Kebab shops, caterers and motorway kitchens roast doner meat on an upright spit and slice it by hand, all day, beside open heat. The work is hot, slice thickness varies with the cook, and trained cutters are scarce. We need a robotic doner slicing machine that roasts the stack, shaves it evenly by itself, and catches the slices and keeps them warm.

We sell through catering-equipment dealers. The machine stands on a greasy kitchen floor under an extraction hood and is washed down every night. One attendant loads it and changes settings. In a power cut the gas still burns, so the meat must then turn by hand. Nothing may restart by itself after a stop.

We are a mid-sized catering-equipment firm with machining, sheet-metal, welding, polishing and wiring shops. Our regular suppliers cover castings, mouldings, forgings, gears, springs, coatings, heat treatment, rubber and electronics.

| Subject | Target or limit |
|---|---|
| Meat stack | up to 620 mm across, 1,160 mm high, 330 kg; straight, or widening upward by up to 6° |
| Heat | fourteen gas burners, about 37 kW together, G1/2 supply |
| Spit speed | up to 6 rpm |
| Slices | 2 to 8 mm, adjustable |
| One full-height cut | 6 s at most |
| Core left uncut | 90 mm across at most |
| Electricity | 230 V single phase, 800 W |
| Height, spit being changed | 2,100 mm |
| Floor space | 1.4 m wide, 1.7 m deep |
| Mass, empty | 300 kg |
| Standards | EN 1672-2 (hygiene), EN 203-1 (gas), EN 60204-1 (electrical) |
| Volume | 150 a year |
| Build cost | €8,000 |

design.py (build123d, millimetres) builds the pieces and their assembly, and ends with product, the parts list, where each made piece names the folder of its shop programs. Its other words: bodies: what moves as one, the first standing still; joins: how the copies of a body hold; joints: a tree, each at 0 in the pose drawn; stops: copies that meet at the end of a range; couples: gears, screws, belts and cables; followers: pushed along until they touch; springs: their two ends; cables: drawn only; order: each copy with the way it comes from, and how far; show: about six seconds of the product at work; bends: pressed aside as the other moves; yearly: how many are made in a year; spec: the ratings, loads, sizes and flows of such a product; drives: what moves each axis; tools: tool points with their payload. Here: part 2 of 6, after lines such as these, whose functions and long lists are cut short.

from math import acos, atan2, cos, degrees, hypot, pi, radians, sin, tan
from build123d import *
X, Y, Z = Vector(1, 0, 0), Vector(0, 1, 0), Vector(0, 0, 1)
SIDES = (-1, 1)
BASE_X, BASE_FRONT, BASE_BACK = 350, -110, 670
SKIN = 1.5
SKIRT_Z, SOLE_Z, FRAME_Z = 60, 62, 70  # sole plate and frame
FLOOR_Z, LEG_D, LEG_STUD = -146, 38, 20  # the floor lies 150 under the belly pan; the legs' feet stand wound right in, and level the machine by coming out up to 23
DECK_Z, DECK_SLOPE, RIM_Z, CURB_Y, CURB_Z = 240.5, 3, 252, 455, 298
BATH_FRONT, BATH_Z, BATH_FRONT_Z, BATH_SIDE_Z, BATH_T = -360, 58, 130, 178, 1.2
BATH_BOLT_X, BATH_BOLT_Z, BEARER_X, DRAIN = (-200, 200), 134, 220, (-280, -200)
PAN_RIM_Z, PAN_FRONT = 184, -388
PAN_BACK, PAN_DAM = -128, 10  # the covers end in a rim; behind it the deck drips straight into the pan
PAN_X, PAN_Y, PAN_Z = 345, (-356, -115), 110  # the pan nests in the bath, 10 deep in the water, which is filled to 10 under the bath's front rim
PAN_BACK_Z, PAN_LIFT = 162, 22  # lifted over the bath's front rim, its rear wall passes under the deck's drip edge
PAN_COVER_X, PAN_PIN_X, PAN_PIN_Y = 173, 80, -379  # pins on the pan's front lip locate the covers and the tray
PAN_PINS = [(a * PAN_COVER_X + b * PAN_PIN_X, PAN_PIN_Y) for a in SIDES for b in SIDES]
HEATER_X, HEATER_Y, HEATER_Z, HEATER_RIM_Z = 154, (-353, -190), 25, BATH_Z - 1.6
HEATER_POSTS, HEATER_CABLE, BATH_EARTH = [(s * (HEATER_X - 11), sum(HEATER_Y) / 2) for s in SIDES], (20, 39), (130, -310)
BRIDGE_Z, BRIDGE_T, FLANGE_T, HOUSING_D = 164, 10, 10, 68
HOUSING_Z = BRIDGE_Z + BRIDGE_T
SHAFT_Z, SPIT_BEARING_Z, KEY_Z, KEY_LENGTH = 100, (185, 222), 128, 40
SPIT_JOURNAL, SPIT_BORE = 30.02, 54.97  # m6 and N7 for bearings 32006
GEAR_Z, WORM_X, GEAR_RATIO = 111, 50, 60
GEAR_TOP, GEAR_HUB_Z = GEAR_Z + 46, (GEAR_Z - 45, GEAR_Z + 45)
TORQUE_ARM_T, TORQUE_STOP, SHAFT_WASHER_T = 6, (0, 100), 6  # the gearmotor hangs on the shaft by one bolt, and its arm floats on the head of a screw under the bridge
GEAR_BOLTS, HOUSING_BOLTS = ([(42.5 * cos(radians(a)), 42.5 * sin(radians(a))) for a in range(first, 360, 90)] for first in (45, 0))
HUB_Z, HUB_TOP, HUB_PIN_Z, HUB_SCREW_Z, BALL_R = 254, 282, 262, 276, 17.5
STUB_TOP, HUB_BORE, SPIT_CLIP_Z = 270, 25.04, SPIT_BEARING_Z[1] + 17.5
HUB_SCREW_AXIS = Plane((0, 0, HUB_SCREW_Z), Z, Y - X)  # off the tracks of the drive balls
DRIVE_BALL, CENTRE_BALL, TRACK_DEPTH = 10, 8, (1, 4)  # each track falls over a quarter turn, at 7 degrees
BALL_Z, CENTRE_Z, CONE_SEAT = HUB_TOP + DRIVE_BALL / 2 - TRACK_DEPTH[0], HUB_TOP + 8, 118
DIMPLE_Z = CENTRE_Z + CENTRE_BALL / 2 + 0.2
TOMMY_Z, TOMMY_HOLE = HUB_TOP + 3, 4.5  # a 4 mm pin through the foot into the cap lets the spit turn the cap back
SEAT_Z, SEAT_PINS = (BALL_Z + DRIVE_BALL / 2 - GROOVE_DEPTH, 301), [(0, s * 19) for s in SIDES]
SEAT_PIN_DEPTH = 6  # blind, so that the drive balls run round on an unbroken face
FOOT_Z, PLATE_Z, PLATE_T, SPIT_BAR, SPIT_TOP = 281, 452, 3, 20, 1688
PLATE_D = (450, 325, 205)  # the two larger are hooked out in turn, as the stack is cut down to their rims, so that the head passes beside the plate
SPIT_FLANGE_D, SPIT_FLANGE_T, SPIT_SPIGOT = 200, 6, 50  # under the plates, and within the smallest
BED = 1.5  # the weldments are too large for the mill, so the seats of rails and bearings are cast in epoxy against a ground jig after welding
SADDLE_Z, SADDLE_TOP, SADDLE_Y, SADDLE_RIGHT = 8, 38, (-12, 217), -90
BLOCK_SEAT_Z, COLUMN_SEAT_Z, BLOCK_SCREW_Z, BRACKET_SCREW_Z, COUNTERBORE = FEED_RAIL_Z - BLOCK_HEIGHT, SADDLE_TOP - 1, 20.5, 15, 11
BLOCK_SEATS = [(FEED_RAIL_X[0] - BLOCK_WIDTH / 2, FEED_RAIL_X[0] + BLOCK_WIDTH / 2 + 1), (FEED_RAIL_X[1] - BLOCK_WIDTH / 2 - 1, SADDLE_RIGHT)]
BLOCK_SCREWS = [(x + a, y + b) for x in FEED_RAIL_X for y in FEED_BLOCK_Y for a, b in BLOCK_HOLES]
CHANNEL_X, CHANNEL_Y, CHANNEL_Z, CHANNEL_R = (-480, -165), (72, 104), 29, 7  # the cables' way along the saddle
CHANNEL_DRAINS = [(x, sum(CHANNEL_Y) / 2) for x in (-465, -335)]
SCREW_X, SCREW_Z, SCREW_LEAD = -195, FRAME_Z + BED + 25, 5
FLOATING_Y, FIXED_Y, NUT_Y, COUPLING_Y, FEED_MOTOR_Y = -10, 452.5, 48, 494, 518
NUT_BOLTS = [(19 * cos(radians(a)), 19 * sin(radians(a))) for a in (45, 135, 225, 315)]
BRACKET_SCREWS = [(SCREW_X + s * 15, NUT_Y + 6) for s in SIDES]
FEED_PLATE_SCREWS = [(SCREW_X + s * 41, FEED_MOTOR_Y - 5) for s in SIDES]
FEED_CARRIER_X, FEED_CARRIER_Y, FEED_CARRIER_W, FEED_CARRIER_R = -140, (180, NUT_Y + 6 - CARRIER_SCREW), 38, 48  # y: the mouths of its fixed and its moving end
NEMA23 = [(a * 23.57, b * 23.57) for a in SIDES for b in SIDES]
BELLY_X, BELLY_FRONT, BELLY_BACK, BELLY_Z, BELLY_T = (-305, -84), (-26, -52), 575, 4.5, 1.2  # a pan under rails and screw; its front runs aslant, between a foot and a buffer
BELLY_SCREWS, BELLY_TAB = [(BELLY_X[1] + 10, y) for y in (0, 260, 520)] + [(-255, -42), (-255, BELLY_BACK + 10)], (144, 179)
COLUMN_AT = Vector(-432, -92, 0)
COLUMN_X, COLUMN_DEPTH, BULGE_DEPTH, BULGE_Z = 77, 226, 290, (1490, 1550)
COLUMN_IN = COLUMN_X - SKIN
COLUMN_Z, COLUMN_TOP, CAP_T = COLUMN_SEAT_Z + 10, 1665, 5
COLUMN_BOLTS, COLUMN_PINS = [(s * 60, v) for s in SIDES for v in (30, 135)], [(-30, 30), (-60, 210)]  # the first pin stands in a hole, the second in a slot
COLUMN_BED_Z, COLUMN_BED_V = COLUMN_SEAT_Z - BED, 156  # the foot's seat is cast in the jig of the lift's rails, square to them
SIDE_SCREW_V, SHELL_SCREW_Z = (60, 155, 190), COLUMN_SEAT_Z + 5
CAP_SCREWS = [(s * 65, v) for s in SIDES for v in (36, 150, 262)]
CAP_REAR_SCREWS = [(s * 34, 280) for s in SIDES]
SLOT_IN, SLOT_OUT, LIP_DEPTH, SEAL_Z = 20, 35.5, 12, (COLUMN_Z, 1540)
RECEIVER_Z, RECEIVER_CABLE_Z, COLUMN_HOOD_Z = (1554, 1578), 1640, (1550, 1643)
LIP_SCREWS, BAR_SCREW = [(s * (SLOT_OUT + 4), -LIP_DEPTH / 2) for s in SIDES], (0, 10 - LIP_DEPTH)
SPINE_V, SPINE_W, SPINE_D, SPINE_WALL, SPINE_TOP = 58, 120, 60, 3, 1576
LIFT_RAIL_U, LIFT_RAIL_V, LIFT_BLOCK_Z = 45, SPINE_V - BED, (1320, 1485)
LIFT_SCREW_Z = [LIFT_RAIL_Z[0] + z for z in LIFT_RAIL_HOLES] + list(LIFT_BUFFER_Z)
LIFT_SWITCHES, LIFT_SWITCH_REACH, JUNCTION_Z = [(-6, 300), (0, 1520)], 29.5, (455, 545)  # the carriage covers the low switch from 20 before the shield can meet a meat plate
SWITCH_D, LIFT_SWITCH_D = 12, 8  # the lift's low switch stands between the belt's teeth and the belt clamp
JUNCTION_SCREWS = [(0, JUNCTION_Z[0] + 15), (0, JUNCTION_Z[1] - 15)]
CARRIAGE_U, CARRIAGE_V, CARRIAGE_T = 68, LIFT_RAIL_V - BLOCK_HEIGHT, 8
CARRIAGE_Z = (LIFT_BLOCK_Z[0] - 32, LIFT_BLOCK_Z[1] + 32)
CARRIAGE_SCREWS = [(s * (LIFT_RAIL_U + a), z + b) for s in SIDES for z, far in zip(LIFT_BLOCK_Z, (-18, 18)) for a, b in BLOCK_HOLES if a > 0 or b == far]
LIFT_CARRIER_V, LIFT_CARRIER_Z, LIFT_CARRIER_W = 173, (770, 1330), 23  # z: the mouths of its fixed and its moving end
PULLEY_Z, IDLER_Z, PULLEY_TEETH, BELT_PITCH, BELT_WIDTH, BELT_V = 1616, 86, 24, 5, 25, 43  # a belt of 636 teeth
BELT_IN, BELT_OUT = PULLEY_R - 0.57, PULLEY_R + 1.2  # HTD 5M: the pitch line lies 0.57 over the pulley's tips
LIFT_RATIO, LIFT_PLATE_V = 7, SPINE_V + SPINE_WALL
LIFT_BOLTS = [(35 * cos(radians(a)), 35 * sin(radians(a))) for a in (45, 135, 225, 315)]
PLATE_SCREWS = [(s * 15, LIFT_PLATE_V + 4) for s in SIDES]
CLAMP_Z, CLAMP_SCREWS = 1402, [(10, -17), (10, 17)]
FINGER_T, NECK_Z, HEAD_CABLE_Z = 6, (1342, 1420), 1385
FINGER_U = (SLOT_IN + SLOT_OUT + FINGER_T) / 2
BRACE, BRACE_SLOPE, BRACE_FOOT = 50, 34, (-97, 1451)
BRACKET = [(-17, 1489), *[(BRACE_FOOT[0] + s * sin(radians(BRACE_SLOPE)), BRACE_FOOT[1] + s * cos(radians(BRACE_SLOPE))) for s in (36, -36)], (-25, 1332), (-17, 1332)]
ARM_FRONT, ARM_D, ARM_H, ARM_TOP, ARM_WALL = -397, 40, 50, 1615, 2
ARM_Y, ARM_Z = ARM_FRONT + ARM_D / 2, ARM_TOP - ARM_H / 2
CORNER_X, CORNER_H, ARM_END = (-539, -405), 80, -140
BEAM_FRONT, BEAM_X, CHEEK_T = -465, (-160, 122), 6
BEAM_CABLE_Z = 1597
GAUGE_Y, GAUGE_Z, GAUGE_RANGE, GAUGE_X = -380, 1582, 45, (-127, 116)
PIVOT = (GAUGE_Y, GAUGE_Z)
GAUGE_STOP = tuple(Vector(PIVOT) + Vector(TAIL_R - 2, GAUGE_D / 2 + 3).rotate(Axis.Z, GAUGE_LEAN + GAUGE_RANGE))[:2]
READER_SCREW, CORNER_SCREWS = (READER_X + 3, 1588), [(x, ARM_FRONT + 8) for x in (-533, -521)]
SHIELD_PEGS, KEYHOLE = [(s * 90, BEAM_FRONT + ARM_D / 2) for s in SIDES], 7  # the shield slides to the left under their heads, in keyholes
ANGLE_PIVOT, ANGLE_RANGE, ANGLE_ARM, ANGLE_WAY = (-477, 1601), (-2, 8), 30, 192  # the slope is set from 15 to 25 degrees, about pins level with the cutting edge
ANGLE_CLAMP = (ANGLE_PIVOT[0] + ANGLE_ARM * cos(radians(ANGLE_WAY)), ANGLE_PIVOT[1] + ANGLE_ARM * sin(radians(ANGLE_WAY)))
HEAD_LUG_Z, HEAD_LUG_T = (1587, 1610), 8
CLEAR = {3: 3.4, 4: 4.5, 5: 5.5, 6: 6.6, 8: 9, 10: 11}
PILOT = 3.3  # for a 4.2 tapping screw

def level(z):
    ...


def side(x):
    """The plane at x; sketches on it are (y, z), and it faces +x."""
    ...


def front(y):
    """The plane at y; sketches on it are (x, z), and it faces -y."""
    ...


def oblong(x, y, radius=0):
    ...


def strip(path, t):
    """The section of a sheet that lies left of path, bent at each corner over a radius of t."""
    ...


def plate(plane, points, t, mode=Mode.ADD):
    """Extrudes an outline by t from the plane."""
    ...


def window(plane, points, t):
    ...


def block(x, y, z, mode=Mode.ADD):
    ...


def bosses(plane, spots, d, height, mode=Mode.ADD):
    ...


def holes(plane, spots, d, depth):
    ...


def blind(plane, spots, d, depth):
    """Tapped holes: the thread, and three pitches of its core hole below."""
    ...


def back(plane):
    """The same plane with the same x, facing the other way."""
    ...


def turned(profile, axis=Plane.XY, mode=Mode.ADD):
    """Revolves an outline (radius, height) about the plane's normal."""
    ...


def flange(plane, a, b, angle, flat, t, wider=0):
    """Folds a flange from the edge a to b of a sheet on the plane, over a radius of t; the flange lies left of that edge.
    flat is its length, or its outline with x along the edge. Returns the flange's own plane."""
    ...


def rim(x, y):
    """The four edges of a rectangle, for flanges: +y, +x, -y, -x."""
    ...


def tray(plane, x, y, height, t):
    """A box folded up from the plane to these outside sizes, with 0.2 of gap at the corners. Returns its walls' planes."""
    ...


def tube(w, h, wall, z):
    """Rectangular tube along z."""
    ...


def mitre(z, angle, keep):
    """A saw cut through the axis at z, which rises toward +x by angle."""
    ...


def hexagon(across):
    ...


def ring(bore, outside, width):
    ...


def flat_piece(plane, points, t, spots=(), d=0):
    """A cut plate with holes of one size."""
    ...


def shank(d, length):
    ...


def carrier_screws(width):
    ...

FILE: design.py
def make_leg():
    """About the floor. Its shoulder is drawn up against the sole plate by the stud."""
    r, top = LEG_D / 2, SOLE_Z - FLOOR_Z
    with BuildPart() as part:
        turned([(0, 24), (10, 24), (10, 40), (r, 40), (r, top), (6, top), (6, top + LEG_STUD), (0, top + LEG_STUD)])
        plate(level(24), hexagon(24), 8)
        turned([(0, 50), (r - 2, 50), (r - 2, top - 8), (0, top - 8)], mode=Mode.SUBTRACT)
    return part.part


# ======== Water bath and trays


def make_bath():
    """Its corners are welded tight; the beads are left off"""
    t, floor = BATH_T, level(BATH_Z)
    x, y = (2 * t - BASE_X, BASE_X - 2 * t), (BATH_FRONT + 2 * t, BASE_FRONT - 2 * t)
    width, depth, low, high = x[1] - x[0], y[1] - y[0], BATH_FRONT_Z - BATH_Z - 3 * t, BATH_SIDE_Z - BATH_Z - 3 * t
    with BuildPart() as part:
        plate(floor, oblong(x, y), t)
        rear, right, fore, left = rim(x, y)
        flange(floor, *rear, 90, 84, t, t - 0.2)
        wall = flange(floor, *fore, 90, low, t, t - 0.2)
        flange(wall, (0.2 - t, low), (width + t - 0.2, low), -90, 14, t)
        for edge, (first, last) in ((right, (high, low)), (left, (low, high))):
            wall = flange(floor, *edge, 90, [(0, 0), (depth, 0), (depth, last), (0, first)], t)
            flange(wall, (0, first), (depth, last), -90, 14, t)
        holes(front(BASE_FRONT), [(x, BATH_BOLT_Z) for x in BATH_BOLT_X], CLEAR[6], t)
        holes(floor, [DRAIN], 12, t)
    return part.part


def make_bath_bearer():
    step = BASE_FRONT + 2
    return flat_piece(side(-4), [(-300, BATH_Z), (-300, 50, 3), (-130, 36, 10), (-90, 36, 10), (-40, 50, 3), (-40, SOLE_Z), (step, SOLE_Z), (step, BATH_Z)], 8)


def make_drain_cock():
    """Its G1/4 thread ends in a socket under the bath's floor, and its nozzle takes a 10 mm hose."""
    with BuildPart() as part:
        turned([(0, -26), (10, -26), (10, -4), (12, -4), (12, 0), (6.58, 0), (6.58, 9), (0, 9)])
        bosses(side(-32), [(0, -15)], 10.5, 32)
        turned([(0, -26), (6.03, -26), (6.03, -8), (4, -8), (4, 9), (0, 9)], mode=Mode.SUBTRACT)
        holes(side(-32), [(0, -15)], 6, 32)
    return part.part


def make_drain_lever():
    with BuildPart() as part:
        turned([(0, -27), (6, -27), (6, -8.1), (4, -8.1), (4, -19), (0, -19)])
        plate(level(-32), oblong((-7, 7), (-28, 7), 5), 5)
        holes(front(0), [(0, -15)], 6, 6)
    return part.part


def angle_bar(w, h, wall, length):
    with BuildPart() as part:
        plate(Plane.XY, [(0, 0), (w, 0), (w, wall), (wall, wall), (wall, h), (0, h)], length)
    return part.part


def make_pan_rail():
    return angle_bar(40, 20, 2, PAN_Y[1] - PAN_Y[0])


def make_pan():
    """Its corners are welded tight; the beads are left off"""
    t, floor = 1, level(PAN_Z)
    x, y = (2 * t - PAN_X, PAN_X - 2 * t), (PAN_Y[0] + 2 * t, PAN_Y[1] - 2 * t)
    width, high = x[1] - x[0], PAN_RIM_Z - PAN_Z - 4 * t
    with BuildPart() as part:
        plate(floor, oblong(x, y), t)
        rear, right, fore, left = rim(x, y)
        flange(floor, *rear, 90, PAN_BACK_Z - PAN_Z - 2 * t, t, t - 0.2)
        for edge in (right, left):
            flange(floor, *edge, 90, high + 2 * t, t, t - 0.2)
        wall = flange(floor, *fore, 90, high, t, t - 0.2)
        flange(wall, (0.2 - t, high), (width + t - 0.2, high), -90, PAN_Y[0] - t - PAN_FRONT, t)
        holes(level(PAN_RIM_Z - t), PAN_PINS, 5.2, t)
    return part.part


def make_pan_bar():
    """It spans the pan under the covers' rear edge"""
    with BuildPart() as part:
        block((-1.5, 1.5), (-10, 10), (1 - PAN_X, PAN_X - 1))
    return part.part


def make_pan_cover():
    t, half = 1, PAN_COVER_X
    rear = PAN_BACK - 2 * t
    with BuildPart() as part:
        plate(Plane.XY, [(-half, PAN_FRONT, 2), (half, PAN_FRONT, 2), (half, rear), (-half, rear)], t)
        flange(Plane.XY, (-half, rear), (half, rear), 90, PAN_DAM - 2 * t, t)
        holes(Plane.XY, [(s * PAN_PIN_X, PAN_PIN_Y) for s in SIDES], 6, t)
    return part.part


def make_flared_tray():
    t, seat = 1, level(PAN_RIM_Z + 1)
    half, fore, rear = 327, PAN_FRONT + 1, PAN_BACK - 3
    depth, tail, under = rear - fore, 15, 16  # the side walls reach on to the deck, over the covers' rims and the drip edge
    seam = [(half + 31.5, 48), (half + 1.5, 6), (half, 6), (half + 30, 48)]  # the lap of the front flare's two halves is cut as a slit
    with BuildPart() as part:
        plate(seat, [(-half, fore), (half, fore), (half, rear), (half - 14, rear), (half - 14, fore + 16, 6), (14 - half, fore + 16, 6), (14 - half, rear), (-half, rear)], t)
        _, right, front_edge, left = rim((-half, half), (fore, rear))
        wall = flange(seat, *front_edge, 80, 14, t)
        flange(wall, (0, 14), (2 * half, 14), -64, [(0, 0), (2 * half, 0), (2 * half + 34, 48, 5), *seam, (-4, 48, 3)], t)
        wall = flange(seat, *left, 85, [(0, 0), (depth, 0), (depth, under, 2), (depth + tail, under, 2), (depth + tail, 48), (0, 20)], t)
        length = hypot(depth + tail, 28)
        flange(wall, (0, 20), (depth + tail, 48), -62, [(0, 0), (length, 0), (length, 20, 3), (-30, 24, 3)], t)
        wall = flange(seat, *right, 85, [(0, 0), (depth, 0), (depth, 28), (-tail, 62), (-tail, under, 2), (0, under, 2)], t)
        length = hypot(depth + tail, 34)
        flange(wall, (-tail, 62), (depth, 28), -72, [(0, 0), (length, 0), (length + 48, 6), (length - 40, 62, 200), (-150, 62, 10), (-150, 8, 3), (0, 8)], t)
        holes(seat, PAN_PINS, 6.5, t)
    return part.part


def make_pan_pin():
    """Its head is welded under the lip, all round."""
    with BuildPart() as part:
        turned([(0, -2), (4, -2), (4, 0), (2.5, 0), (2.5, 6.5), (1.5, 8), (0, 8)])
    return part.part


def make_heater_box():
    """Its corners are welded tight; the beads are left off"""
    with BuildPart() as part:
        tray(level(HEATER_Z), (-HEATER_X, HEATER_X), HEATER_Y, HEATER_RIM_Z - HEATER_Z, 1)
        holes(level(HEATER_Z), HEATER_POSTS, CLEAR[5], 1)
        holes(front(HEATER_Y[1]), [HEATER_CABLE], 16.2, 1)
    return part.part


def make_heater_seal():
    """A channel on the box's rim; its back, 2 thick, is squeezed by a fifth against the bath."""
    around = lambda out, radius=0: oblong((-HEATER_X - out, HEATER_X + out), (HEATER_Y[0] - out, HEATER_Y[1] + out), radius)
    with BuildPart() as part:
        plate(level(HEATER_RIM_Z - 4), around(1.5, 2), 6)
        window(level(HEATER_RIM_Z - 4), around(0), 4)
        plate(level(HEATER_RIM_Z - 4), around(-1), 4)
        window(level(HEATER_RIM_Z - 4), around(-2.5), 6)
    return part.part


def make_heater_post():
    with BuildPart() as part:
        bosses(Plane.XY, [(0, 0)], 10, BATH_Z - HEATER_Z - 1)
        blind(Plane.XY, [(0, 0)], 5, 11)
    return part.part


def make_heater():
    with BuildPart() as part:
        block((-120, 120), (-70, 70), (-3, 0))
        bosses(level(-25), [(HEATER_CABLE[0], 30), (55, 30)], 18, 22)
    return part.part


def make_weld_stud():
    with BuildPart() as part:
        turned([(0, 0), (3.75, 0), (3.75, 0.8), (3, 0.8), (3, 10), (0, 10)])
    return part.part


def make_plug():
    """Angled Schuko plug, CEE 7/7."""
    with BuildPart() as part:
        turned([(0, 19), (18, 19), (18, 36), (19, 37), (19, 62, 4), (0, 62)])
        plate(front(8), [(-14, 42), (-14, 62), (-42, 61), (-42, 50)], 16)
        bosses(Plane.XY, [(0, -9.5), (0, 9.5)], 4.8, 19)
    return part.part


# ======== Spit


def make_spit_housing():
    top, seat, r, clip = RIM_Z, SPIT_BORE / 2, HOUSING_D / 2, SPIT_CLIP_Z
    with BuildPart() as part:
        turned([(23, BRIDGE_Z + 1), (25.5, BRIDGE_Z + 1), (26, BRIDGE_Z + 1.5), (26, HOUSING_Z), (50, HOUSING_Z), (50, HOUSING_Z + FLANGE_T), (r, HOUSING_Z + FLANGE_T), (r, top - 1), (r - 1, top),
                (seat + 0.5, top), (seat, top - 0.5), (seat, clip + 2), (29, clip + 2), (29, clip), (seat, clip), (seat, SPIT_BEARING_Z[0]), (23, SPIT_BEARING_Z[0])])
        holes(level(HOUSING_Z), HOUSING_BOLTS, CLEAR[8], FLANGE_T)
    return part.part


def make_spit_shaft():
    seat = SPIT_JOURNAL / 2
    with BuildPart() as part:
        turned([(0, SHAFT_Z), (12, SHAFT_Z), (12.5, SHAFT_Z + 0.5), (12.5, GEAR_HUB_Z[1]), (14.5, GEAR_HUB_Z[1]), (14.5, 182), (seat, 183), (seat, 202), (18, 202), (18, 222), (seat, 222),
                (seat, HUB_Z - 1), (14.4, HUB_Z), (12.5, HUB_Z), (12.5, STUB_TOP - 0.5), (12, STUB_TOP), (0, STUB_TOP)])
        window(side(8.5), oblong((-4, 4), (KEY_Z - KEY_LENGTH / 2, KEY_Z + KEY_LENGTH / 2), 4), 5)  # key DIN 6885 A 8 x 7 x 40
        holes(front(15), [(0, HUB_PIN_Z)], 8, 30)
        blind(level(SHAFT_Z), [(0, 0)], 10, 23)
    return part.part


def make_key():
    return flat_piece(side(8.5), oblong((-4, 4), (KEY_Z - KEY_LENGTH / 2, KEY_Z + KEY_LENGTH / 2), 4), 7)


def make_taper_cone():
    with BuildPart() as part:
        turned([(15, 0), (20, 0), (23.45, 13), (23.45, 15), (20, 17), (15, 17)])
    return part.part


def make_taper_cup():
    with BuildPart() as part:
        turned([(20.05, 0), (27.5, 0), (27.5, 13), (23.5, 13)])
    return part.part


def lip_seal(bore, outside, width):
    with BuildPart() as part:
        turned([(bore / 2, 0), (bore / 2 + 1.5, 0), (bore / 2 + 2.5, width - 2), (outside / 2 - 2, width - 2), (outside / 2 - 2, 0), (outside / 2, 0), (outside / 2, width), (bore / 2 + 1, width)])
    return part.part


def circlip(bore, outside, t):
    with BuildPart() as part:
        turned(oblong((bore / 2, outside / 2), (0, t)))
        block((0, outside), (-bore / 8, bore / 8), (0, t), Mode.SUBTRACT)
    return part.part


def make_spit_gear_case():
    """Worm gearbox, size 50, with M8 on an 85 circle."""
    with BuildPart() as part:
        plate(level(GEAR_Z - 46), oblong((-55, 92), (-58, 58), 14), 92)
        plate(front(72), oblong((WORM_X - 43, WORM_X + 43), (GEAR_Z - 43, GEAR_Z + 43), 6), 14)
        turned([(0, -46), (20.05, -46), (20.05, -11), (43, -11), (43, 11), (20.05, 11), (20.05, 46), (0, 46)], level(GEAR_Z), Mode.SUBTRACT)
        holes(front(72), [(WORM_X, GEAR_Z)], 14.1, 115)
        holes(level(GEAR_TOP - 16), GEAR_BOLTS, 8, 16)
    return part.part


def make_spit_gear_wheel():
    with BuildPart() as part:
        turned([(12.5, -45), (20, -45), (20, -10), (42, -10), (42, 10), (20, 10), (20, 45), (12.5, 45)], level(GEAR_Z))
        block((0, 15.8), (-4, 4), GEAR_HUB_Z, Mode.SUBTRACT)
    return part.part


def make_torque_arm():
    """Its fork passes the shaft's end once the gearmotor is lowered. The slot leaves the case free along the shaft and toward it."""
    face, (x, y) = level(GEAR_TOP), TORQUE_STOP
    with BuildPart() as part:
        plate(face, [(-43, -43, 8), (-16, -43, 3), (-16, 16, 15.9), (16, 16, 15.9), (16, -43, 3), (43, -43, 8), (43, 43, 20), (17, y + 19, 12), (-17, y + 19, 12), (-43, 43, 20)], TORQUE_ARM_T)
        window(face, oblong((x - 6.65, x + 6.65), (y - 9, y + 9), 6.65), TORQUE_ARM_T)
        holes(face, GEAR_BOLTS, CLEAR[8], TORQUE_ARM_T)
    return part.part


def make_shaft_washer():
    return ring(CLEAR[10], 38, SHAFT_WASHER_T)


def make_spit_stator():
    with BuildPart() as part:
        plate(Plane.XY, oblong((-43, 43), (-43, 43), 8), 114)
        plate(level(114), oblong((-30, 30), (-30, 30), 8), 22)  # encoder
        turned([(0, 0), (7.05, 0), (7.05, 15), (24, 15), (24, 100), (0, 100)], mode=Mode.SUBTRACT)
    return part.part


def make_spit_rotor():
    with BuildPart() as part:
        turned([(0, -114), (7, -114), (7, 16), (23.5, 16), (23.5, 99), (0, 99)])
    return part.part


def track_points():
    """The way of a drive ball's centre, from the driving end down to the end for turning by hand."""
    return [Vector(BALL_R, 0, BALL_Z - k * (TRACK_DEPTH[1] - TRACK_DEPTH[0]) / 2).rotate(Axis.Z, 45 * k) for k in range(3)]


def make_hub():
    r, way = HUB_BORE / 2, Edge.make_three_point_arc(*track_points())
    with BuildPart() as track:
        sweep(Plane(way @ 0, z_dir=way % 0) * Face(Wire.make_circle(DRIVE_BALL / 2)), way)
        with Locations([Plane(way @ k, z_dir=way % k) for k in (0, 1)]):
            Sphere(DRIVE_BALL / 2)
    with BuildPart() as part:
        turned([(r + 0.5, HUB_Z), (24.5, HUB_Z), (25, HUB_Z + 0.5), (25, HUB_TOP - 0.5), (24.5, HUB_TOP), (10.03, HUB_TOP), (10.03, STUB_TOP + 0.5), (r, STUB_TOP + 0.5), (r, HUB_Z + 0.5)])
        holes(front(25), [(0, HUB_PIN_Z)], 8, 50)
        holes(HUB_SCREW_AXIS.offset(-25), [(0, 0)], 8, 50)
        with PolarLocations(0, 2):
            add(track.part, mode=Mode.SUBTRACT)
    return part.part


def make_hub_set_screw():
    """ISO 4028: its dog point enters the cap, and carries the torque."""
    with BuildPart() as part:
        turned([(0, -16), (2.75, -16), (2.75, -12), (4, -12), (4, 0), (0, 0)])
        window(level(-5), hexagon(4), 5)
    return part.part


def make_hub_cap():
    """It is the balls' cage: they go in from below, and a lip over each keeps it. The set screws hold it in either setting."""
    top, boss, pocket, lip = BALL_Z + 2, CENTRE_Z + 2, DRIVE_BALL / 2 + 0.1, DRIVE_BALL / 2 - 0.15
    with BuildPart() as part:
        turned([(4.05, HUB_TOP - 11), (9.5, HUB_TOP - 11), (9.97, HUB_TOP - 10.5), (9.97, HUB_TOP), (25, HUB_TOP), (25, top - 0.5), (24.5, top), (8, top), (5.5, boss),
                (3.85, boss), (3.85, boss - 0.8), (4.05, boss - 0.8)])
        for s in SIDES:
            turned([(0, HUB_TOP), (pocket, HUB_TOP), (pocket, top - 0.85), (lip, top - 0.7), (lip, top), (0, top)], Plane((s * BALL_R, 0, 0), X, Z), Mode.SUBTRACT)
        for k in range(4):
            holes(Plane((0, 0, HUB_SCREW_Z), Z, HUB_SCREW_AXIS.z_dir.rotate(Axis.Z, 90 * k)), [(0, 0)], 5.7, 10)
        for y in (25, -19):
            holes(front(y), [(0, TOMMY_Z)], TOMMY_HOLE, 6)
    return part.part


def make_ball_post():
    """It stands on the shaft's end, and carries the centre ball in a conical seat."""
    flank = radians(CONE_SEAT / 2)
    apex = CENTRE_Z - CENTRE_BALL / 2 / sin(flank)
    with BuildPart() as part:
        turned([(0, STUB_TOP), (3.7, STUB_TOP), (4, STUB_TOP + 0.3), (4, apex + 3.5 / tan(flank)), (3.5, apex + 3.5 / tan(flank)), (0, apex)])
    return part.part


def make_spit_foot():
    """Its skirt ends above the hub's set screws, which come out with the spit in place."""
    shoulder, r = PLATE_Z - SPIT_FLANGE_T, SPIT_SPIGOT / 2
    with BuildPart() as part:
        turned([(27.5, FOOT_Z), (29, FOOT_Z), (30, FOOT_Z + 1), (30, shoulder), (r, shoulder), (r, PLATE_Z - 0.5), (r - 0.5, PLATE_Z), (0, PLATE_Z), (0, SEAT_Z[1]), (26, SEAT_Z[1]), (26, FOOT_Z + 1.5)])
        holes(level(SEAT_Z[1]), SEAT_PINS, 8, 11)
        holes(front(30), [(0, TOMMY_Z)], TOMMY_HOLE, 5)
    return part.part


def make_spit_flange():
    return ring(SPIT_SPIGOT + 0.3, SPIT_FLANGE_D, SPIT_FLANGE_T)


def make_foot_seat():
    """Hardened. Its round groove drops on the drive balls, and climbs out of them in a jam; the dimple takes the weight on the centre ball once they are lowered."""
    (low, high), r = SEAT_Z, DRIVE_BALL / 2
    with BuildPart() as part:
        turned([(9, low), (25.9, low), (25.9, high - 1), (24.9, high), (0, high), (0, DIMPLE_Z - 1), (9, DIMPLE_Z - 1)])
        holes(side(-26), [(0, BALL_Z)], DRIVE_BALL, 52)
        with Locations((0, 0, DIMPLE_Z - r)):
            Sphere(r, mode=Mode.SUBTRACT)
        holes(level(high - SEAT_PIN_DEPTH), SEAT_PINS, 8, SEAT_PIN_DEPTH)
    return part.part


def make_spit_bar():
    with BuildPart() as part:
        block((-SPIT_BAR / 2, SPIT_BAR / 2), (-SPIT_BAR / 2, SPIT_BAR / 2), (PLATE_Z, SPIT_TOP))
        holes(side(-SPIT_BAR / 2), [(0, SPIT_TOP - 14)], 10, SPIT_BAR)
    return part.part


def make_spit_tip():
    with BuildPart() as part:
        turned([(0, 0), (10, 0), (10, 6), (4, 24), (4, 38), (2, 42), (0, 42)])
    return part.part


def meat_plate(d):
    half = SPIT_BAR / 2 + 0.3
    with BuildPart() as part:
        bosses(Plane.XY, [(0, 0)], d, PLATE_T)
        window(Plane.XY, [(half, -half), (half, half), (-d / 2 + 30, half), (-d / 2 - 5, half + 12), (-d / 2 - 5, -half - 12), (-d / 2 + 30, -half)], PLATE_T)
        holes(Plane.XY, [(d / 2 - 10, 0)], 7, PLATE_T)
    return part.part


def make_large_plate():
    return meat_plate(PLATE_D[0])


def make_middle_plate():
    return meat_plate(PLATE_D[1])


def make_small_plate():
    return meat_plate(PLATE_D[2])


# ======== Feed


SADDLE = [(COLUMN_AT.X - COLUMN_X, COLUMN_AT.Y, 4), (COLUMN_AT.X + COLUMN_X + 4, COLUMN_AT.Y, 4), (-320, SADDLE_Y[0], 10), (SADDLE_RIGHT, SADDLE_Y[0], 6), (SADDLE_RIGHT, SADDLE_Y[1], 6),
          (-340, SADDLE_Y[1], 20), (-430, COLUMN_AT.Y + COLUMN_DEPTH, 20), (COLUMN_AT.X - COLUMN_X, COLUMN_AT.Y + COLUMN_DEPTH, 4)]
COLUMN_SEAT_X = (COLUMN_AT.X - COLUMN_X, COLUMN_AT.X + COLUMN_X + 1)


def make_saddle():
    """The seats of the blocks and of the column are milled in one set-up; the left blocks lie against a shoulder."""
    under, across = level(SADDLE_Z), (COLUMN_AT.Y, SADDLE_Y[1])
    with BuildPart() as part:
        plate(under, SADDLE, SADDLE_TOP - SADDLE_Z)
        block(COLUMN_SEAT_X, across, (COLUMN_BED_Z, SADDLE_TOP), Mode.SUBTRACT)
        for x in BLOCK_SEATS:
            block(x, across, (BLOCK_SEAT_Z, SADDLE_TOP), Mode.SUBTRACT)
        window(level(CHANNEL_Z), oblong(CHANNEL_X, CHANNEL_Y, CHANNEL_R), SADDLE_TOP - CHANNEL_Z)
        holes(under, CHANNEL_DRAINS, 9, CHANNEL_Z - SADDLE_Z)
        for spots, d, z in ((BLOCK_SCREWS, 5, BLOCK_SCREW_Z), (BRACKET_SCREWS, 6, BRACKET_SCREW_Z)):
            holes(under, spots, CLEAR[d], SADDLE_TOP - SADDLE_Z)
            holes(under, spots, COUNTERBORE, z - SADDLE_Z)
        for spots, d in ((COLUMN_BOLTS, 10), (COLUMN_PINS, 8)):
            holes(under, [COLUMN_AT + Vector(spot) for spot in spots], d, SADDLE_TOP - SADDLE_Z)
    return part.part


def make_belly_pan():
    """It keeps wash water and scraps from the rails and the screw. The saddle passes out at its left side, under the left wall's skirt, and it drains there."""
    t, floor = BELLY_T, level(BELLY_Z)
    left, right, rear, high = BELLY_X[0], BELLY_X[1] - 2 * t, BELLY_BACK - 2 * t, SOLE_Z - BELLY_Z - 4 * t
    corners = [(left, rear), (right, rear), (right, BELLY_FRONT[1] + 2 * t), (left, BELLY_FRONT[0] + 2 * t)]
    with BuildPart() as part:
        plate(floor, corners, t)
        for a, b in zip(corners, corners[1:3]):
            wall = flange(floor, a, b, 90, high, t)
            flange(wall, (0, high), ((Vector(b) - Vector(a)).length, high), -90, 16, t)
        start, end = map(Vector, corners[2:])
        wall = flange(floor, start + (end - start).normalized() * 6, end, 90, high, t)
        flange(wall, (BELLY_TAB[0], high), (BELLY_TAB[1], high), -90, 16, t)
        holes(level(SOLE_Z - t), BELLY_SCREWS, CLEAR[5], t)
    return part.part

def make_nut_bracket():
    """Its outrigger carries the moving end of the cable chain."""
    mid, half, top = FEED_CARRIER_X - SCREW_X, FEED_CARRIER_W / 2 + 2, FRAME_Z + 2 * FEED_CARRIER_R
    with BuildPart() as part:
        plate(front(12), [(-25, SADDLE_TOP), (25, SADDLE_TOP), (25, SCREW_Z + 28, 10), (mid + half, top - 14, 4), (mid + half, top), (mid - half, top), (10, SCREW_Z + 24, 10), (-25, SCREW_Z + 24, 6)], 12)
        holes(front(12), [(0, SCREW_Z)], 28.3, 12)
        holes(front(12), [(a, SCREW_Z + b) for a, b in NUT_BOLTS], 5, 12)
        blind(level(SADDLE_TOP), [(x - SCREW_X, 6) for x, _ in BRACKET_SCREWS], 6, 14)
        blind(back(level(top)), [(mid + x, -6) for x, _ in carrier_screws(FEED_CARRIER_W)], 3, 7)
    return part.part


ALONG_SCREW, GREASE_PORT = Plane((SCREW_X, 0, SCREW_Z), X, Y), Plane((0, -20, -5), X, Y)


def make_ball_screw():
    with BuildPart() as part:
        turned([(0, FLOATING_Y - 8), (5, FLOATING_Y - 8), (5, FLOATING_Y + 4), (8, FLOATING_Y + 4), (8, FIXED_Y - 10), (6, FIXED_Y - 10), (6, 476), (5, 476), (5, COUPLING_Y - 1), (0, COUPLING_Y - 1)])
    return part.part


def make_ball_nut():
    with BuildPart() as part:
        turned([(8.03, -10), (24, -10), (24, 0), (14, 0), (14, 32), (8.03, 32)])
        for y in (-25, 20):
            block((-25, 25), (y, y + 5), (-10, 0), Mode.SUBTRACT)
        holes(level(-10), NUT_BOLTS + [(s * 19, 0) for s in SIDES], CLEAR[5], 10)
        holes(GREASE_PORT, [(0, 0)], 6, 7)
    return part.part


def make_grease_nipple():
    """DIN 71412 A; a grease gun reaches it through the rear hatch."""
    with BuildPart() as part:
        turned(shank(6, 5.5) + [(2, 0), (2, 6), (3.25, 8), (2.2, 10.5), (0, 10.5)])
        plate(Plane.XY, hexagon(7), 3)
    return part.part


def screw_support(length, race, rows):
    """BK12 or BF12, with its bearing's outer ring; its centre is 25 high."""
    with BuildPart() as part:
        plate(front(length / 2), [(-30, -25), (30, -25), (30, 7.5), (17, 7.5), (17, 18), (-17, 18), (-17, 7.5), (-30, 7.5)], length)
        turned([(0, -length), (9, -length), (9, -race / 2), (10.03, -race / 2), (10.03, race / 2), (9, race / 2), (9, length), (0, length)], Plane.XZ, Mode.SUBTRACT)
        holes(level(-25), [(s * 23, y) for s in SIDES for y in rows], CLEAR[6], 32.5)
    return part.part


def support_seat(length, rows):
    return flat_piece(Plane.XY, oblong((-30, 30), (-length / 2, length / 2)), BED, [(s * 23, y) for s in SIDES for y in rows], CLEAR[6])


def make_fixed_race():
    with BuildPart() as part:
        turned([(6, 0), (10, 0), (10, 20), (8.5, 20), (8.5, 23.5), (9.5, 23.5), (9.5, 33), (6, 33)])
    return part.part


def make_coupling():
    with BuildPart() as part:
        turned([(5, -15), (12.5, -15), (12.5, 15), (4, 15), (4, 0), (5, 0)])
        holes(side(0), [(0, -8), (0, 9)], 4, 13)
    return part.part


def make_feed_motor_plate():
    top, lug, face = SCREW_Z + 32, FRAME_Z + 12, front(10)
    with BuildPart() as part:
        plate(face, [(-32, SOLE_Z + 1), (32, SOLE_Z + 1), (32, FRAME_Z), (48, FRAME_Z), (48, lug, 1), (32, lug, 2), (32, top, 4), (-32, top, 4), (-32, lug, 2), (-48, lug, 1), (-48, FRAME_Z),
                     (-32, FRAME_Z)], 10)
        holes(face, [(0, SCREW_Z)], 38.4, 10)  # NEMA 23
        holes(face, [(a, SCREW_Z + b) for a, b in NEMA23], 4, 10)
        holes(level(FRAME_Z), [(x - SCREW_X, 5) for x, _ in FEED_PLATE_SCREWS], CLEAR[5], 12)
    return part.part


def make_feed_stator():
    with BuildPart() as part:
        plate(Plane.XY, oblong((-28.5, 28.5), (-28.5, 28.5), 4), 76)
        bosses(level(-1.6), [(0, 0)], 38.1, 1.6)
        for a, b in NEMA23:
            window(level(5), oblong((a * 1.1 - 7, a * 1.1 + 7), (b * 1.1 - 7, b * 1.1 + 7), 3), 71)
        holes(Plane.XY, NEMA23, 5, 5)
        turned([(0, -2), (4.03, -2), (4.03, 10), (16, 10), (16, 56), (0, 56)], mode=Mode.SUBTRACT)
    return part.part


def make_feed_rotor():
    with BuildPart() as part:
        turned([(0, -21), (4, -21), (4, 10.1), (15.7, 10.1), (15.7, 55.9), (0, 55.9)])
    return part.part


# ======== Column


def make_column_foot():
    """It is drilled and reamed once the spine is welded on; the slot points at the reamed hole."""
    under = level(COLUMN_SEAT_Z)
    with BuildPart() as part:
        block((-COLUMN_IN, COLUMN_IN), (20 - LIP_DEPTH, COLUMN_DEPTH - SKIN), (COLUMN_SEAT_Z, COLUMN_Z))
        window(under, oblong((-45, 55), (CHANNEL_Y[0] - COLUMN_AT.Y - 6, CHANNEL_Y[1] - COLUMN_AT.Y), 8), 10)  # cable way
        holes(under, COLUMN_BOLTS, CLEAR[10], 10)
        holes(under, COLUMN_PINS[:1], 8.03, 10)
        window(Plane(under.from_local_coords(COLUMN_PINS[1]), Vector(COLUMN_PINS[0]) - Vector(COLUMN_PINS[1]), Z), oblong((-5.5, 5.5), (-4.1, 4.1), 4.1), 10)
        blind(side(-COLUMN_IN), [(v, SHELL_SCREW_Z) for v in SIDE_SCREW_V], 4, 8)
        blind(back(side(COLUMN_IN)), [(v, -SHELL_SCREW_Z) for v in SIDE_SCREW_V], 4, 8)
        blind(back(front(20 - LIP_DEPTH)), [(0, -SHELL_SCREW_Z)], 4, 8)
    return part.part


def make_column_seat():
    under = level(COLUMN_BED_Z)
    with BuildPart() as part:
        block((-COLUMN_IN, COLUMN_IN), (20 - LIP_DEPTH, COLUMN_BED_V), (COLUMN_BED_Z, COLUMN_SEAT_Z))
        holes(under, COLUMN_BOLTS, CLEAR[10], BED)
        holes(under, COLUMN_PINS[:1], 9, BED)
    return part.part


def make_spine():
    """About the middle of its section; the rails lie on its -y wall."""
    wall = front(SPINE_WALL - SPINE_D / 2)
    with BuildPart() as part:
        tube(SPINE_W, SPINE_D, SPINE_WALL, (COLUMN_Z, SPINE_TOP))
        holes(wall, [(s * LIFT_RAIL_U, z) for s in SIDES for z in LIFT_SCREW_Z], CLEAR[5], SPINE_WALL)
        holes(wall, [(0, IDLER_Z)], CLEAR[8], SPINE_WALL)
        holes(wall, LIFT_SWITCHES, LIFT_SWITCH_D, SPINE_WALL)
        holes(front(SPINE_D / 2), LIFT_SWITCHES, 16, SPINE_WALL)
        holes(front(SPINE_D / 2), JUNCTION_SCREWS, 3, SPINE_WALL)
    return part.part


def make_nut_strip():
    """It stands in the spine, and takes the screws of a rail and its buffers."""
    with BuildPart() as part:
        block((-7.5, 7.5), (-4, 4), (COLUMN_Z, SPINE_TOP - 6))
        holes(front(4), [(0, z) for z in LIFT_SCREW_Z], 5, 8)
    return part.part


def make_tension_pad():
    return flat_piece(front(8), oblong((-20, 20), (-20, 20), 3), 8, [(0, 0)], 8)


def carrier_plate(start, mouth):
    """It reaches back from v = start, and carries an end of the lift's cable chain."""
    spots = [(LIFT_CARRIER_V + v, mouth + z) for v, z in carrier_screws(LIFT_CARRIER_W)]
    return flat_piece(side(0), oblong((start, LIFT_CARRIER_V + 15), (mouth + 12, mouth + 62), 2), 3, spots, 3)


def make_chain_anchor():
    return carrier_plate(SPINE_V + 25, LIFT_CARRIER_Z[0])


def make_chain_arm():
    return carrier_plate(CARRIAGE_V - CARRIAGE_T - 2, LIFT_CARRIER_Z[1])


def make_junction_box():
    return flat_piece(front(SPINE_V + SPINE_D + 20), oblong((-16, 16), JUNCTION_Z, 3), 20, JUNCTION_SCREWS, CLEAR[3])


def make_lift_motor_plate():
    rear = front(LIFT_PLATE_V + 8)
    with BuildPart() as part:
        plate(rear, oblong((-36, 36), (1535, COLUMN_TOP), 2), 8)
        holes(rear, [(0, PULLEY_Z)], 50.3, 8)
        window(rear, oblong((-8, 8), (PULLEY_Z, COLUMN_TOP)), 8)  # the motor lifts out with its pulley
        holes(rear, [(a, PULLEY_Z + b) for a, b in LIFT_BOLTS], CLEAR[5], 8)
        blind(back(level(COLUMN_TOP)), [(u, -v) for u, v in PLATE_SCREWS], 5, 9)
    return part.part


def make_lift_gear_case():
    with BuildPart() as part:
        plate(Plane.XY, oblong((-30, 30), (-30, 30), 3), 14)
        turned([(0, -3), (25, -3), (25, 0), (30, 0), (30, 50), (0, 50)])
        plate(level(50), oblong((-30, 30), (-30, 30), 3), 15)
        turned([(0, -3), (7.03, -3), (7.03, 8), (24, 8), (24, 46), (7.03, 46), (7.03, 65), (0, 65)], mode=Mode.SUBTRACT)
        holes(Plane.XY, LIFT_BOLTS, 5, 10)
    return part.part


def make_lift_gear_output():
    with BuildPart() as part:
        turned([(0, -40), (7, -40), (7, 8.1), (23, 8.1), (23, 44), (0, 44)])
        block((-2.5, 2.5), (-8, -4), [BELT_V - LIFT_PLATE_V - 8 + s * 10 for s in SIDES], Mode.SUBTRACT)
    return part.part


def make_lift_stator():
    with BuildPart() as part:
        plate(level(65), oblong((-30, 30), (-30, 30), 8), 75)
        plate(level(140), oblong((-29, 29), (-29, 29), 8), 38)  # brake
        bosses(level(178), [(0, 0)], 54, 22)  # encoder
        block((-9, 9), (30, 42), (120, 138))  # socket
        turned([(0, 65), (7.03, 65), (7.03, 78), (16, 78), (16, 135), (0, 135)], mode=Mode.SUBTRACT)
    return part.part


def make_lift_rotor():
    with BuildPart() as part:
        turned([(0, 44.5), (7, 44.5), (7, 78.1), (15.7, 78.1), (15.7, 134.9), (0, 134.9)])
    return part.part


def pulley(bore):
    """HTD 5M, 24 teeth, for a 25 mm belt."""
    half = BELT_WIDTH / 2 + 0.5
    with BuildPart() as part:
        turned([(bore / 2, -half - 1), (22, -half - 1), (22, -half), (BELT_IN, -half), (BELT_IN, half), (22, half), (22, half + 1), (bore / 2, half + 1)])
        holes(level(-half), [((BELT_IN - 0.6) * cos(2 * pi * (k + 0.5) / PULLEY_TEETH), (BELT_IN - 0.6) * sin(2 * pi * (k + 0.5) / PULLEY_TEETH)) for k in range(PULLEY_TEETH)], 3, 2 * half)
    return part.part


def make_lift_pulley():
    with BuildPart() as part:
        add(pulley(14))
        block((0, 9.3), (-2.5, 2.5), (-BELT_WIDTH, BELT_WIDTH), Mode.SUBTRACT)
        holes(side(8), [(0, 0)], 5, BELT_IN - 7)
    return part.part


def make_tension_hub():
    with BuildPart() as part:
        turned([(4.1, 0), (13, 0), (13, 0.9), (10.97, 0.9), (10.97, 29.1), (13, 29.1), (13, 32), (4.1, 32)])
    return part.part


def make_lift_belt():
    """Its teeth are left off"""
    with BuildPart() as part:
        for r, mode in ((BELT_OUT, Mode.ADD), (BELT_IN, Mode.SUBTRACT)):
            plate(front(BELT_V + BELT_WIDTH / 2), oblong((-r, r), (IDLER_Z - r, PULLEY_Z + r), r), BELT_WIDTH, mode)
    return part.part


def make_belt_clamp():
    """The belt slides in from the side, and its teeth lock in the grooves."""
    with BuildPart() as part:
        block((4, 28), (CARRIAGE_V, SPINE_V - 2), (-25, 25))
        block((BELT_IN, BELT_OUT), (BELT_V - BELT_WIDTH / 2, SPINE_V), (-25, 25), Mode.SUBTRACT)
        holes(front(SPINE_V - 2), [(BELT_IN - 0.6, k * BELT_PITCH) for k in range(-4, 5)], 3, BELT_WIDTH + 0.5)
        holes(front(SPINE_V - 2), CLAMP_SCREWS, CLEAR[5], SPINE_V - 2 - CARRIAGE_V)
        holes(front(SPINE_V - 2), CLAMP_SCREWS, 9.5, 6)
    return part.part


def make_carriage_plate():
    """Its rear face, on which the blocks lie, is milled flat once the fingers are welded on."""
    rear, t = front(CARRIAGE_V), CARRIAGE_T
    with BuildPart() as part:
        plate(rear, oblong((-CARRIAGE_U, CARRIAGE_U), CARRIAGE_Z, 5), t)
        window(rear, oblong((-44, -22), (HEAD_CABLE_Z - 7, HEAD_CABLE_Z + 7), 5), t)  # cable way
        holes(rear, CARRIAGE_SCREWS, CLEAR[5], t)
        holes(rear, [(u, CLAMP_Z + z) for u, z in CLAMP_SCREWS], 5, t)
    return part.part


def make_finger():
    root = CARRIAGE_V - CARRIAGE_T
    return flat_piece(side(0), [(*BRACKET[0], 1), *[(*p, 4) for p in BRACKET[1:4]], (*BRACKET[4], 1), (-17, NECK_Z[0], 3), (root, NECK_Z[0]), (root, NECK_Z[1]), (-17, NECK_Z[1], 3)], FINGER_T)


def make_cable_finger():
    """The left finger; the head's two cables pass the slot's lips inside its thickness."""
    with BuildPart() as part:
        add(make_finger())
        window(side(0), oblong((-42, CARRIAGE_V), (HEAD_CABLE_Z - 6, HEAD_CABLE_Z + 6), 5.9), FINGER_T)
    return part.part


BRACE_WAY = Vector(0, -cos(radians(BRACE_SLOPE)), sin(radians(BRACE_SLOPE)))
BRACE_START = Vector(0, *BRACE_FOOT)


def make_bracket_wrap():
    with BuildPart() as part:
        plate(side(FINGER_T - FINGER_U), strip(BRACKET[:4], 2), 2 * (FINGER_U - FINGER_T))
        holes(Plane(BRACE_START + BRACE_WAY, X, -BRACE_WAY), [(0, 0)], 34, 4)
    return part.part


def column_side(s):
    """s: -1 for the left side, 1 for the right."""
    face = side(COLUMN_IN if s > 0 else -COLUMN_X)
    top = COLUMN_TOP - 2 * SKIN
    with BuildPart() as part:
        plate(face, [(0, COLUMN_SEAT_Z), (COLUMN_DEPTH, COLUMN_SEAT_Z), (COLUMN_DEPTH, BULGE_Z[0], 3), (BULGE_DEPTH, BULGE_Z[1], 3), (BULGE_DEPTH, COLUMN_TOP), (BULGE_DEPTH - 10, COLUMN_TOP),
                     (BULGE_DEPTH - 10, top - 2), (BULGE_DEPTH - 12, top - 2), (BULGE_DEPTH - 12, top), (26, top), (26, top - 2), (24, top - 2), (24, COLUMN_TOP), (0, COLUMN_TOP)], SKIN)
        flange(face, (26, top), (BULGE_DEPTH - 12, top), -s * 90, 17, SKIN)
        holes(level(COLUMN_TOP - SKIN), [(u, v) for u, v in CAP_SCREWS if u * s > 0], PILOT, SKIN)
        holes(face, [(v, SHELL_SCREW_Z) for v in SIDE_SCREW_V], CLEAR[4], SKIN)
    return part.part


def make_column_left():
    return column_side(-1)


def make_column_right():
    return column_side(1)


def make_column_back():
    with BuildPart() as part:
        plate(side(-COLUMN_IN), strip([(COLUMN_DEPTH, COLUMN_SEAT_Z), (COLUMN_DEPTH, BULGE_Z[0]), (BULGE_DEPTH, BULGE_Z[1]), (BULGE_DEPTH, COLUMN_TOP - 2 * SKIN)], SKIN), 2 * COLUMN_IN)
        flange(front(BULGE_DEPTH), (-48, COLUMN_TOP - 2 * SKIN), (48, COLUMN_TOP - 2 * SKIN), 90, 15, SKIN)
        holes(level(COLUMN_TOP - SKIN), CAP_REAR_SCREWS, PILOT, SKIN)
        for k in range(6):  # vents for the motor
            window(front(BULGE_DEPTH), oblong((-45, 45), (1572 + 12 * k, 1577 + 12 * k), 2.5), SKIN)
    return part.part


def make_corner_angle():
    return angle_bar(COLUMN_IN - SLOT_OUT, 20, 2, COLUMN_TOP - COLUMN_Z)


def make_slot_lip():
    with BuildPart() as part:
        block((-4, 4), (-LIP_DEPTH / 2, LIP_DEPTH / 2), (COLUMN_Z, COLUMN_TOP))
        blind(back(level(COLUMN_TOP)), [(0, 0)], 4, 9)
    return part.part


def make_centre_bar():
    with BuildPart() as part:
        tube(2 * SLOT_IN, 20, SKIN, (COLUMN_SEAT_Z, COLUMN_TOP))
        holes(front(10), [(0, SHELL_SCREW_Z)], CLEAR[4], SKIN)
        holes(front(SKIN - 10), [(0, SHELL_SCREW_Z)], 8, SKIN)
        holes(front(10), [(0, RECEIVER_CABLE_Z)], 10, 20)
    return part.part


def make_bar_plug():
    x, y = SLOT_IN - SKIN, 10 - SKIN
    return flat_piece(level(COLUMN_TOP - 12), oblong((-x, x), (-y, y), 1), 10, [(0, 0)], 4)


def make_slot_seal():
    """About the wall that it sticks on. The lips of two meet in the middle of a slot, and the finger parts them; the lip is drawn cut back where it is bent aside"""
    reach, (low, high) = (SLOT_OUT - SLOT_IN) / 2, NECK_Z
    half = [(0, 9), (1.5, 9), (1.5, 0.7), (reach, 0.3)]
    with BuildPart() as part:
        plate(level(SEAL_Z[0]), half + [(x, -y) for x, y in half[::-1]], SEAL_Z[1] - SEAL_Z[0])
        window(front(1), [(reach, low - 20), (reach, high + 20), (reach - FINGER_T / 2, high), (reach - FINGER_T / 2, low)], 2)
    return part.part


def make_column_hood():
    """It covers the receiver of the remote control, which goes in from below"""
    t, fore, half, deep, (low, top) = 1, -LIP_DEPTH - 34, 33, 32, COLUMN_HOOD_Z
    high = top - low
    with BuildPart() as part:
        plate(front(fore + t), oblong((-half, half), COLUMN_HOOD_Z), t)
        face = back(front(fore))
        flange(face, (half, -top), (-half, -top), 58, 38, t)
        flange(face, (-half, -low), (half, -low), 90, [(0, 0), (2 * half, 0), (2 * half, deep), (half + 13, deep), (half + 13, 7, 2), (half - 13, 7, 2), (half - 13, deep), (0, deep)], t)
        flange(face, (half, -low), (half, -top), 90, [(0, 0), (high, 0), (high + 20, deep), (0, deep)], t)
        flange(face, (-half, -top), (-half, -low), 90, [(0, 0), (high, 0), (high, deep), (-20, deep)], t)
        window(front(fore + t), oblong((-6, 6), (low + 8, low + 20), 1), t)
    return part.part


def make_receiver():
    with BuildPart() as part:
        block((-12, 12), (-LIP_DEPTH - 24, -LIP_DEPTH), RECEIVER_Z)
    return part.part


def make_column_cap():
    nose, cap = SLOT_OUT + 9, level(COLUMN_TOP)
    with BuildPart() as part:
        plate(cap, [(-COLUMN_X, 0), (-nose, 0), (-nose, -LIP_DEPTH, 1), (nose, -LIP_DEPTH, 1), (nose, 0), (COLUMN_X, 0), (COLUMN_X, BULGE_DEPTH, 2), (-COLUMN_X, BULGE_DEPTH, 2)], CAP_T)
        holes(cap, CAP_SCREWS + CAP_REAR_SCREWS + LIP_SCREWS + [BAR_SCREW], CLEAR[4], CAP_T)
        holes(cap, PLATE_SCREWS, CLEAR[5], CAP_T)
    return part.part


# ======== Arm


BRACE_LENGTH = (COLUMN_AT.Y + BRACE_FOOT[0] - ARM_FRONT - ARM_D) / cos(radians(BRACE_SLOPE))
JOG = ARM_FRONT - BEAM_FRONT
JOG_END = Vector(BEAM_X[0] + ARM_D / 2 * tan(pi / 8), BEAM_FRONT + ARM_D / 2, ARM_Z)
JOG_LENGTH = (JOG - ARM_D / 2) / sin(pi / 4)
JOG_START = JOG_END + Vector(-1, 1, 0) * (JOG - ARM_D / 2)


def make_brace():
    with BuildPart() as part:
        tube(BRACE, BRACE, 2, (0, BRACE_LENGTH + 30))
        mitre(BRACE_LENGTH, BRACE_SLOPE, Keep.BOTTOM)
    return part.part


def make_corner_box():
    """Along z from its left end, with x to the rear and y up."""
    with BuildPart() as part:
        tube(ARM_D, CORNER_H, ARM_WALL, (0, CORNER_X[1] - CORNER_X[0]))
        holes(side(ARM_D / 2 - ARM_WALL), [(-9, COLUMN_AT.X - CORNER_X[0])], 32, ARM_WALL)
        holes(front(ARM_WALL - CORNER_H / 2), [(y - ARM_Y, x - CORNER_X[0]) for x, y in CORNER_SCREWS], 3, ARM_WALL)
    return part.part


def make_corner_cap():
    return flat_piece(side(CORNER_X[1]), oblong((ARM_FRONT, ARM_FRONT + ARM_D), (ARM_TOP - CORNER_H, ARM_TOP - ARM_H), 1), 2)


def make_arm_tube():
    with BuildPart() as part:
        tube(ARM_D, ARM_H, ARM_WALL, (0, ARM_END - CORNER_X[1]))
        holes(side(-ARM_D / 2), [(8, JOG_START.X - CORNER_X[1])], 22, ARM_WALL)
    return part.part


def make_jog():
    with BuildPart() as part:
        tube(ARM_D, ARM_H, ARM_WALL, (-30, JOG_LENGTH + 30))
        mitre(0, 45, Keep.TOP)
        mitre(JOG_LENGTH, -22.5, Keep.BOTTOM)
    return part.part


def make_head_beam():
    with BuildPart() as part:
        tube(ARM_D, ARM_H, ARM_WALL, (-30, BEAM_X[1] - JOG_END.X))
        mitre(0, 22.5, Keep.TOP)
        holes(side(-ARM_D / 2), [(BEAM_CABLE_Z - ARM_Z, -JOG_END.X)], 16, ARM_WALL)
        holes(front(ARM_H / 2), [(0, x - JOG_END.X) for x, _ in SHIELD_PEGS], 3, ARM_WALL)
    return part.part


def make_arm_end():
    with BuildPart() as part:
        plate(side(ARM_END), oblong((ARM_FRONT, ARM_FRONT + ARM_D), (ARM_TOP - ARM_H, ARM_TOP), 2), 6)
        holes(side(ARM_END), [PIVOT], 10, 6)
        holes(side(ARM_END), [GAUGE_STOP], 6, 6)
    return part.part


def make_head_cheek():
    face, rear = side(BEAM_X[1]), GAUGE_Y + 18
    with BuildPart() as part:
        plate(face, [(BEAM_FRONT, ARM_TOP - ARM_H, 2), (rear, ARM_TOP - ARM_H, 8), (rear, ARM_TOP, 8), (BEAM_FRONT, ARM_TOP, 2)], CHEEK_T)
        holes(face, [PIVOT], 12, CHEEK_T)
        holes(face, [GAUGE_STOP], 6, CHEEK_T)
    return part.part


def make_head_lug():
    """The head box turns on a pin in each; the left one takes the clamp screw."""
    (low, high), (y, z) = HEAD_LUG_Z, ANGLE_CLAMP
    with BuildPart() as part:
        plate(side(0), [(BEAM_FRONT, low), (BEAM_FRONT, high), (ANGLE_PIVOT[0] - 6, high, 10), (y - 8, z + 8, 7), (y - 8, low, 7)], HEAD_LUG_T)
        holes(side(0), [ANGLE_PIVOT, ANGLE_CLAMP], 6, HEAD_LUG_T)
    return part.part
